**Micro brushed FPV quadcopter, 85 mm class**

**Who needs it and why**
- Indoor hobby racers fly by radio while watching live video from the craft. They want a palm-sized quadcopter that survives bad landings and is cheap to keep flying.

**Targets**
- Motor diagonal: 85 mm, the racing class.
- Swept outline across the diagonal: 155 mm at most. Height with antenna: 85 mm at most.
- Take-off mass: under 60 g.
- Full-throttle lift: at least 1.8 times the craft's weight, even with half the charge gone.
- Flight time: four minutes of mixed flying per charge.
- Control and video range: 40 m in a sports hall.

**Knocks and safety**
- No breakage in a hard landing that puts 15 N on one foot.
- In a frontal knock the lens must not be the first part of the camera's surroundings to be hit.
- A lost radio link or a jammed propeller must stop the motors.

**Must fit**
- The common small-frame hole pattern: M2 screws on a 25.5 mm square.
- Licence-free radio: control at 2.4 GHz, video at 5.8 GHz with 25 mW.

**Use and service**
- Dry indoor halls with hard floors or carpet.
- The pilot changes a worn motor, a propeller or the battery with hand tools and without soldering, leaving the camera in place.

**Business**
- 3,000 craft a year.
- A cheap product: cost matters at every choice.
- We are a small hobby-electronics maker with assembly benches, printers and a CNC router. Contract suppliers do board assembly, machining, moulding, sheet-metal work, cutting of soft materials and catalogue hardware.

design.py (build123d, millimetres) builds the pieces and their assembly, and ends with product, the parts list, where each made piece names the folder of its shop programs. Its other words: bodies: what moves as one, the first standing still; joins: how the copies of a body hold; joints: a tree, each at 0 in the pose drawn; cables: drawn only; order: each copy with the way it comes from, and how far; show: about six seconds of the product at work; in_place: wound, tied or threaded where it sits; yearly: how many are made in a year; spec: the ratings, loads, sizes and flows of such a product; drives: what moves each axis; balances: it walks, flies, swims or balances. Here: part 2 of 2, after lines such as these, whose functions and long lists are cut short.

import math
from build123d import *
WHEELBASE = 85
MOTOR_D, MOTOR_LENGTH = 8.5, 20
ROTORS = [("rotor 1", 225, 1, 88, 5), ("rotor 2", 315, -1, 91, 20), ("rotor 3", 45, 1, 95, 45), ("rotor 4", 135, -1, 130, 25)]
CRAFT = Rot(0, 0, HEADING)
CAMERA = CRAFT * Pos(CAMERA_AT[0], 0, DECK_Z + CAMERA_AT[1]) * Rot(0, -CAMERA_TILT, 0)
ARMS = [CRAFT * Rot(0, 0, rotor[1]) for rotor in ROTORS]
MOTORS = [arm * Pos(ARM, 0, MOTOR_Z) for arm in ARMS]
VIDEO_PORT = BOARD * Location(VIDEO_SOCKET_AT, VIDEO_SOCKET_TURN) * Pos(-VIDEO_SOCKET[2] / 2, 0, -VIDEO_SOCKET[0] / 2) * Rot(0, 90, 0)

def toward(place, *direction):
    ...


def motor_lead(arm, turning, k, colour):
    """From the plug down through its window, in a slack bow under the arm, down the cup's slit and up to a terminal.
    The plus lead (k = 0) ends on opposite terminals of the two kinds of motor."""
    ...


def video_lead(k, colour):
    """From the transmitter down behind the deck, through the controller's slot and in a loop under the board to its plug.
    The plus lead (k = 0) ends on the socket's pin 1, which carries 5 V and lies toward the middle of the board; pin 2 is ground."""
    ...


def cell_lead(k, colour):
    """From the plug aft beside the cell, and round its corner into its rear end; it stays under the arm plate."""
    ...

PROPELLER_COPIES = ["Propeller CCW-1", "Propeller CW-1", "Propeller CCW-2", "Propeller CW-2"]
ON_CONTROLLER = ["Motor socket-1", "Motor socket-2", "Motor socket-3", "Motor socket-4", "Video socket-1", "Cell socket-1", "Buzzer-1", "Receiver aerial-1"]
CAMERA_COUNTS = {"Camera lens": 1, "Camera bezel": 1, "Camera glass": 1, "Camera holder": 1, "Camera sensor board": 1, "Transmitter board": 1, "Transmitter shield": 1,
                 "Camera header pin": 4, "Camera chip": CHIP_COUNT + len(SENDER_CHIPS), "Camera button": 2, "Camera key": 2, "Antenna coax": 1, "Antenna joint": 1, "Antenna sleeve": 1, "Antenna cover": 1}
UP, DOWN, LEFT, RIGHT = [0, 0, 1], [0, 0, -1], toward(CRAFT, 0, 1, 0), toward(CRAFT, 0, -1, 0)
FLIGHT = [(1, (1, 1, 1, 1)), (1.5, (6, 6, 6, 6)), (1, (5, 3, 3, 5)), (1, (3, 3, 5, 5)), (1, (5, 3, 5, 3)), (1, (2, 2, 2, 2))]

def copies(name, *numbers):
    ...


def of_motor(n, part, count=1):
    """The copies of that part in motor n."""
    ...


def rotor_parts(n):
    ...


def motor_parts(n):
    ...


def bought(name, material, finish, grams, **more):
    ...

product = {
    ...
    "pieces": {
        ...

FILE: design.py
        "Motor plug": bought("plug Molex PicoBlade 51021-0200, 2 pin 1.25 mm, 2.5 A", "PA6", "white plastic", 0.04),
        "Video socket": bought("socket JST SH SM02B, 2 pin 1 mm, 1 A", "PA6", "white plastic", 0.05),
        "Video plug": bought("plug JST SH SHR-02V, 2 pin 1 mm, 1 A", "PA6", "white plastic", 0.03),
        "Cell socket": bought("socket BT2.0 with solder pins, 2 pin 2 mm, 9 A, 15 A peak", "PA6", "black plastic", 0.25),
        "Cell plug": bought("plug BT2.0, 2 pin 2 mm, 9 A, 15 A peak", "PA6", "black plastic", 0.25),
        "Buzzer": bought("magnetic buzzer 5 x 5 x 2 for surface mounting, 3.6 V 0.1 A, 4 kHz", "PA6", "black plastic", 0.1),
        "Receiver aerial": bought("insulated wire 30 AWG, 31 mm, as 2.4 GHz antenna", "copper", "#2a55d0 plastic", 0.03),
        "Cell": bought("lithium polymer cell 852036, 3.7 V 480 mAh 30 C, with lead", "lithium polymer", "aluminium", 13.2),
        "Cell strap": bought("hook-and-loop tape, cut to 4 x 90", "fabric", "black fabric", 0.15),
        "Lead tape": bought("self-adhesive cloth tape, cut to 5 x 7", "fabric", "black fabric", 0.01),
    },
    "bodies": {"frame": ["Arm plate-1"], **{rotor[0]: rotor_parts(n) + [PROPELLER_COPIES[n - 1]] for n, rotor in enumerate(ROTORS, 1)}},
    "joins": [
        *[[f"Motor cup-{n}", "Arm plate-1", "snap"] for n in (1, 2, 3, 4)],
        *[[*of_motor(n, "can"), f"Motor cup-{n}", "press"] for n in (1, 2, 3, 4)],
        *[[propeller, *of_motor(n, "shaft"), "press"] for n, propeller in enumerate(PROPELLER_COPIES, 1)],
        *[[socket, "Controller-1", "solder"] for socket in ON_CONTROLLER],
        # Pads and tapes stick by their own adhesive
        ["Camera pad-1", "Transmitter shield-1", "glue"], ["Camera pad-1", "Cross spacer-3", "glue"],
        *[[sticker, "Arm plate-1", "glue"] for sticker in copies("Lead tape", 1, 2, 3, 4) + ["Cell pad-1"]],
        # The plugs slide in and are held by their spring contacts
        *[[f"Motor plug-{n}", f"Motor socket-{n}", "press"] for n in (1, 2, 3, 4)],
        ["Video plug-1", "Video socket-1", "press"], ["Cell plug-1", "Cell socket-1", "press"],
        # The strap is drawn as a closed loop; its ends overlap by 30 and hold by their hooks
        ["Cell strap-1", "Arm plate-1", "tie"], ["Cell strap-1", "Cell-1", "tie"],
    ],
    "joints": [{"name": rotor[0], "type": "hinge", "on": "frame", "moves": rotor[0], "at": list((motor * Pos(0, 0, MOTOR_LENGTH)).position), "axis": [0, 0, rotor[2]]}
               for motor, rotor in zip(MOTORS, ROTORS)],
    # Direct drive, 0.7 mN m an ampere. Cell, plug and fuse have 90 milliohms, so that four motors at full throttle each take
    # 2.1 A at 30000 rpm on a full cell (1.4 mN m, 32 g of lift) and 1.8 A at 27500 rpm on a half-spent one (1.2 mN m, 26 g); a hover takes 1 A.
    # Spool-up is held to 2.5 A by the duty cycle
    "drives": [{"joint": rotor[0], "by": of_motor(n, "can") + of_motor(n, "shaft"), "rated": 0.0012, "peak": 0.0016, "speed": 180000, "brake": False} for n, rotor in enumerate(ROTORS, 1)],
    "balances": True,
    # The cell is a bare flight cell, charged off the craft. Nothing cuts it off in the air: at 3.3 V the buzzer BZ1 sounds, the light D5 flashes
    # and the handset warns by the radio's return channel; at 3.0 V the throttle is eased down to a landing.
    # Rails: VBAT, 3.7 V (4.2 full) from the cell, 8.9 A at full throttle and 10.4 A in peaks, by the BT2.0 plug in J6, the 12 A fuse F1 and the shunt R11;
    #        +5V, 0.25 A from VBAT by the step-up converter U5, which holds it down to 2 V, or on the bench from the USB socket J8 through D7;
    #        +3V0, 3.0 V 50 mA from +5V by the regulator U4, for the processor U1, the gyroscope and accelerometer U2, the receiver U3 and the shunt's amplifier U6.
    # Motors 1 to 4: 2 A each from VBAT, switched low by Q1 to Q4 (5 A) with flyback diodes D1 to D4, by 28 AWG pairs into J1 to J4.
    # A blocked propeller draws three times its share, which U6 shows, and the craft disarms within 0.2 s.
    # Camera and transmitter: 0.2 A from +5V through the filter L5 and C21, by the red and black pair into J5. Receiver: the blue wire aerial on J7.
    # No brakes, encoders, fans or stop button: disarming or a lost link sets the gates low, and the cell's plug isolates.
    # The USB socket faces the tail and the boot and bind button SW1 lies open to the sky behind the cage; both are reached on the finished craft.
    # The TVS array U7 guards the USB socket's two data lines against static discharge.
    # Steering, limits, warnings and disarming are the work of firmware, which is loaded by USB and is no part of this design
    "cables": [
        *[motor_lead(arm, rotor[2], k, colour) for arm, rotor in zip(ARMS, ROTORS) for k, colour in enumerate(("white", "black") if rotor[2] > 0 else ("red", "blue"))],
        *[lead(k, colour) for lead in (video_lead, cell_lead) for k, colour in enumerate(("red", "black"))],
    ],
    # Every screw takes a drop of thread locker for plastics. A worn motor is unplugged from below and pushed out through its cup's floor; the cage stays on
    "order": [
        {"put": ["Arm plate-1"]},
        {"put": copies("Standoff", 1, 2, 3), "from": UP, "travel": 15},
        {"put": copies("Screw", 1, 2, 3), "from": DOWN, "travel": 10},
        {"put": copies("Motor cup", 1, 2, 3, 4), "from": UP, "travel": 30},
        *[{"put": motor_parts(n), "from": UP, "travel": 25} for n in (1, 2, 3, 4)],  # plug and leads go first, out by the cup's window
        {"put": ["Cell pad-1"], "from": DOWN, "travel": 20},
        {"put": ["Cell strap-1"], "in_place": "threaded"},
        {"group": "controller", "steps": [
            {"put": ["Controller-1"]},
            {"put": ON_CONTROLLER, "from": DOWN, "travel": 10},
        ]},
        {"group": "camera", "steps": [
            {"put": [f"{name}-{n + 1}" for name, count in CAMERA_COUNTS.items() for n in range(count)]},
            {"put": ["Camera yoke-1"], "from": toward(CAMERA, 0, 0, -1), "travel": 15},
            {"put": ["Camera pad-1"], "from": toward(CAMERA, -1, 0, 0), "travel": 15},
        ]},
        {"group": "cage", "steps": [
            {"put": ["Top plate-1"]},
            {"put": copies("Board screw", 1, 2, 3, 4), "from": UP, "travel": 10},
            {"put": copies("Board standoff", 1, 2, 3, 4), "from": DOWN, "travel": 10},
            {"put": ["Side plate-2"], "from": RIGHT, "travel": 20},
            {"put": ["@controller"], "from": DOWN, "travel": 15},
            {"put": copies("Board nut", 1, 2, 3, 4), "from": DOWN, "travel": 10},
            {"put": copies("Cross spacer", 1, 2), "from": LEFT, "travel": 25},
            {"put": copies("Screw", 10, 11), "from": RIGHT, "travel": 10},  # a spanner holds each spacer with a flat toward the lens
            {"put": ["@camera"], "from": LEFT, "travel": 35},
            {"put": ["Cross spacer-3"], "from": toward(CAMERA, -1, 0, 0), "travel": 15},
            {"put": ["Screw-12"], "from": RIGHT, "travel": 10},
            {"put": ["Side plate-1"], "from": LEFT, "travel": 20},
            {"put": copies("Screw", 7, 8, 9), "from": LEFT, "travel": 10},
            {"put": ["Video plug-1"], "from": toward(VIDEO_PORT, 0, 0, 1), "travel": 6},  # then its pair is pressed into the board's slot
        ]},
        {"put": ["@cage"], "from": UP, "travel": 30},
        {"put": copies("Screw", 4, 5, 6), "from": UP, "travel": 10},
        {"put": copies("Motor plug", 1, 2, 3, 4), "from": DOWN, "travel": 8},  # straight up through the windows
        {"put": copies("Lead tape", 1, 2, 3, 4), "from": DOWN, "travel": 20},
        {"put": PROPELLER_COPIES, "from": UP, "travel": 10},  # down to the shaft's tip, with a finger under the cup
        {"put": ["Cell-1"], "from": toward(CRAFT, -1, 0, 0), "travel": 40},  # it slides into the strap
        {"put": ["Cell plug-1"], "from": DOWN, "travel": 8},  # it came with the cell, on its lead
    ],
    "show": [{"move": {rotor[0]: 360 * sum(turns[n] for _, turns in FLIGHT[:k + 1]) for n, rotor in enumerate(ROTORS)}, "seconds": seconds, "steady": 0 < k < len(FLIGHT) - 1}
             for k, (seconds, _) in enumerate(FLIGHT)],
    "spec": {"grams": 56, "volts": 3.7, "watts": 20, "run_hours": 0.07, "mates": [["Arm plate-1", f"PCD {WHEELBASE}"]],
             "loads": [*[{"on": propeller, "newtons": 0.4, "way": UP} for propeller in PROPELLER_COPIES[:2]],  # lift on a full cell, with a margin
                       {"joint": "rotor 1", "newton_metres": 0.0016},
                       {"on": "Motor can-1", "newtons": 3, "way": UP},  # the pull that a cup must hold
                       {"on": "Motor cup-2", "newtons": 15, "way": UP},  # a hard landing on one foot
                       {"on": "Cell socket-1", "newtons": 15, "way": UP}]},  # the push on the cell's plug
}
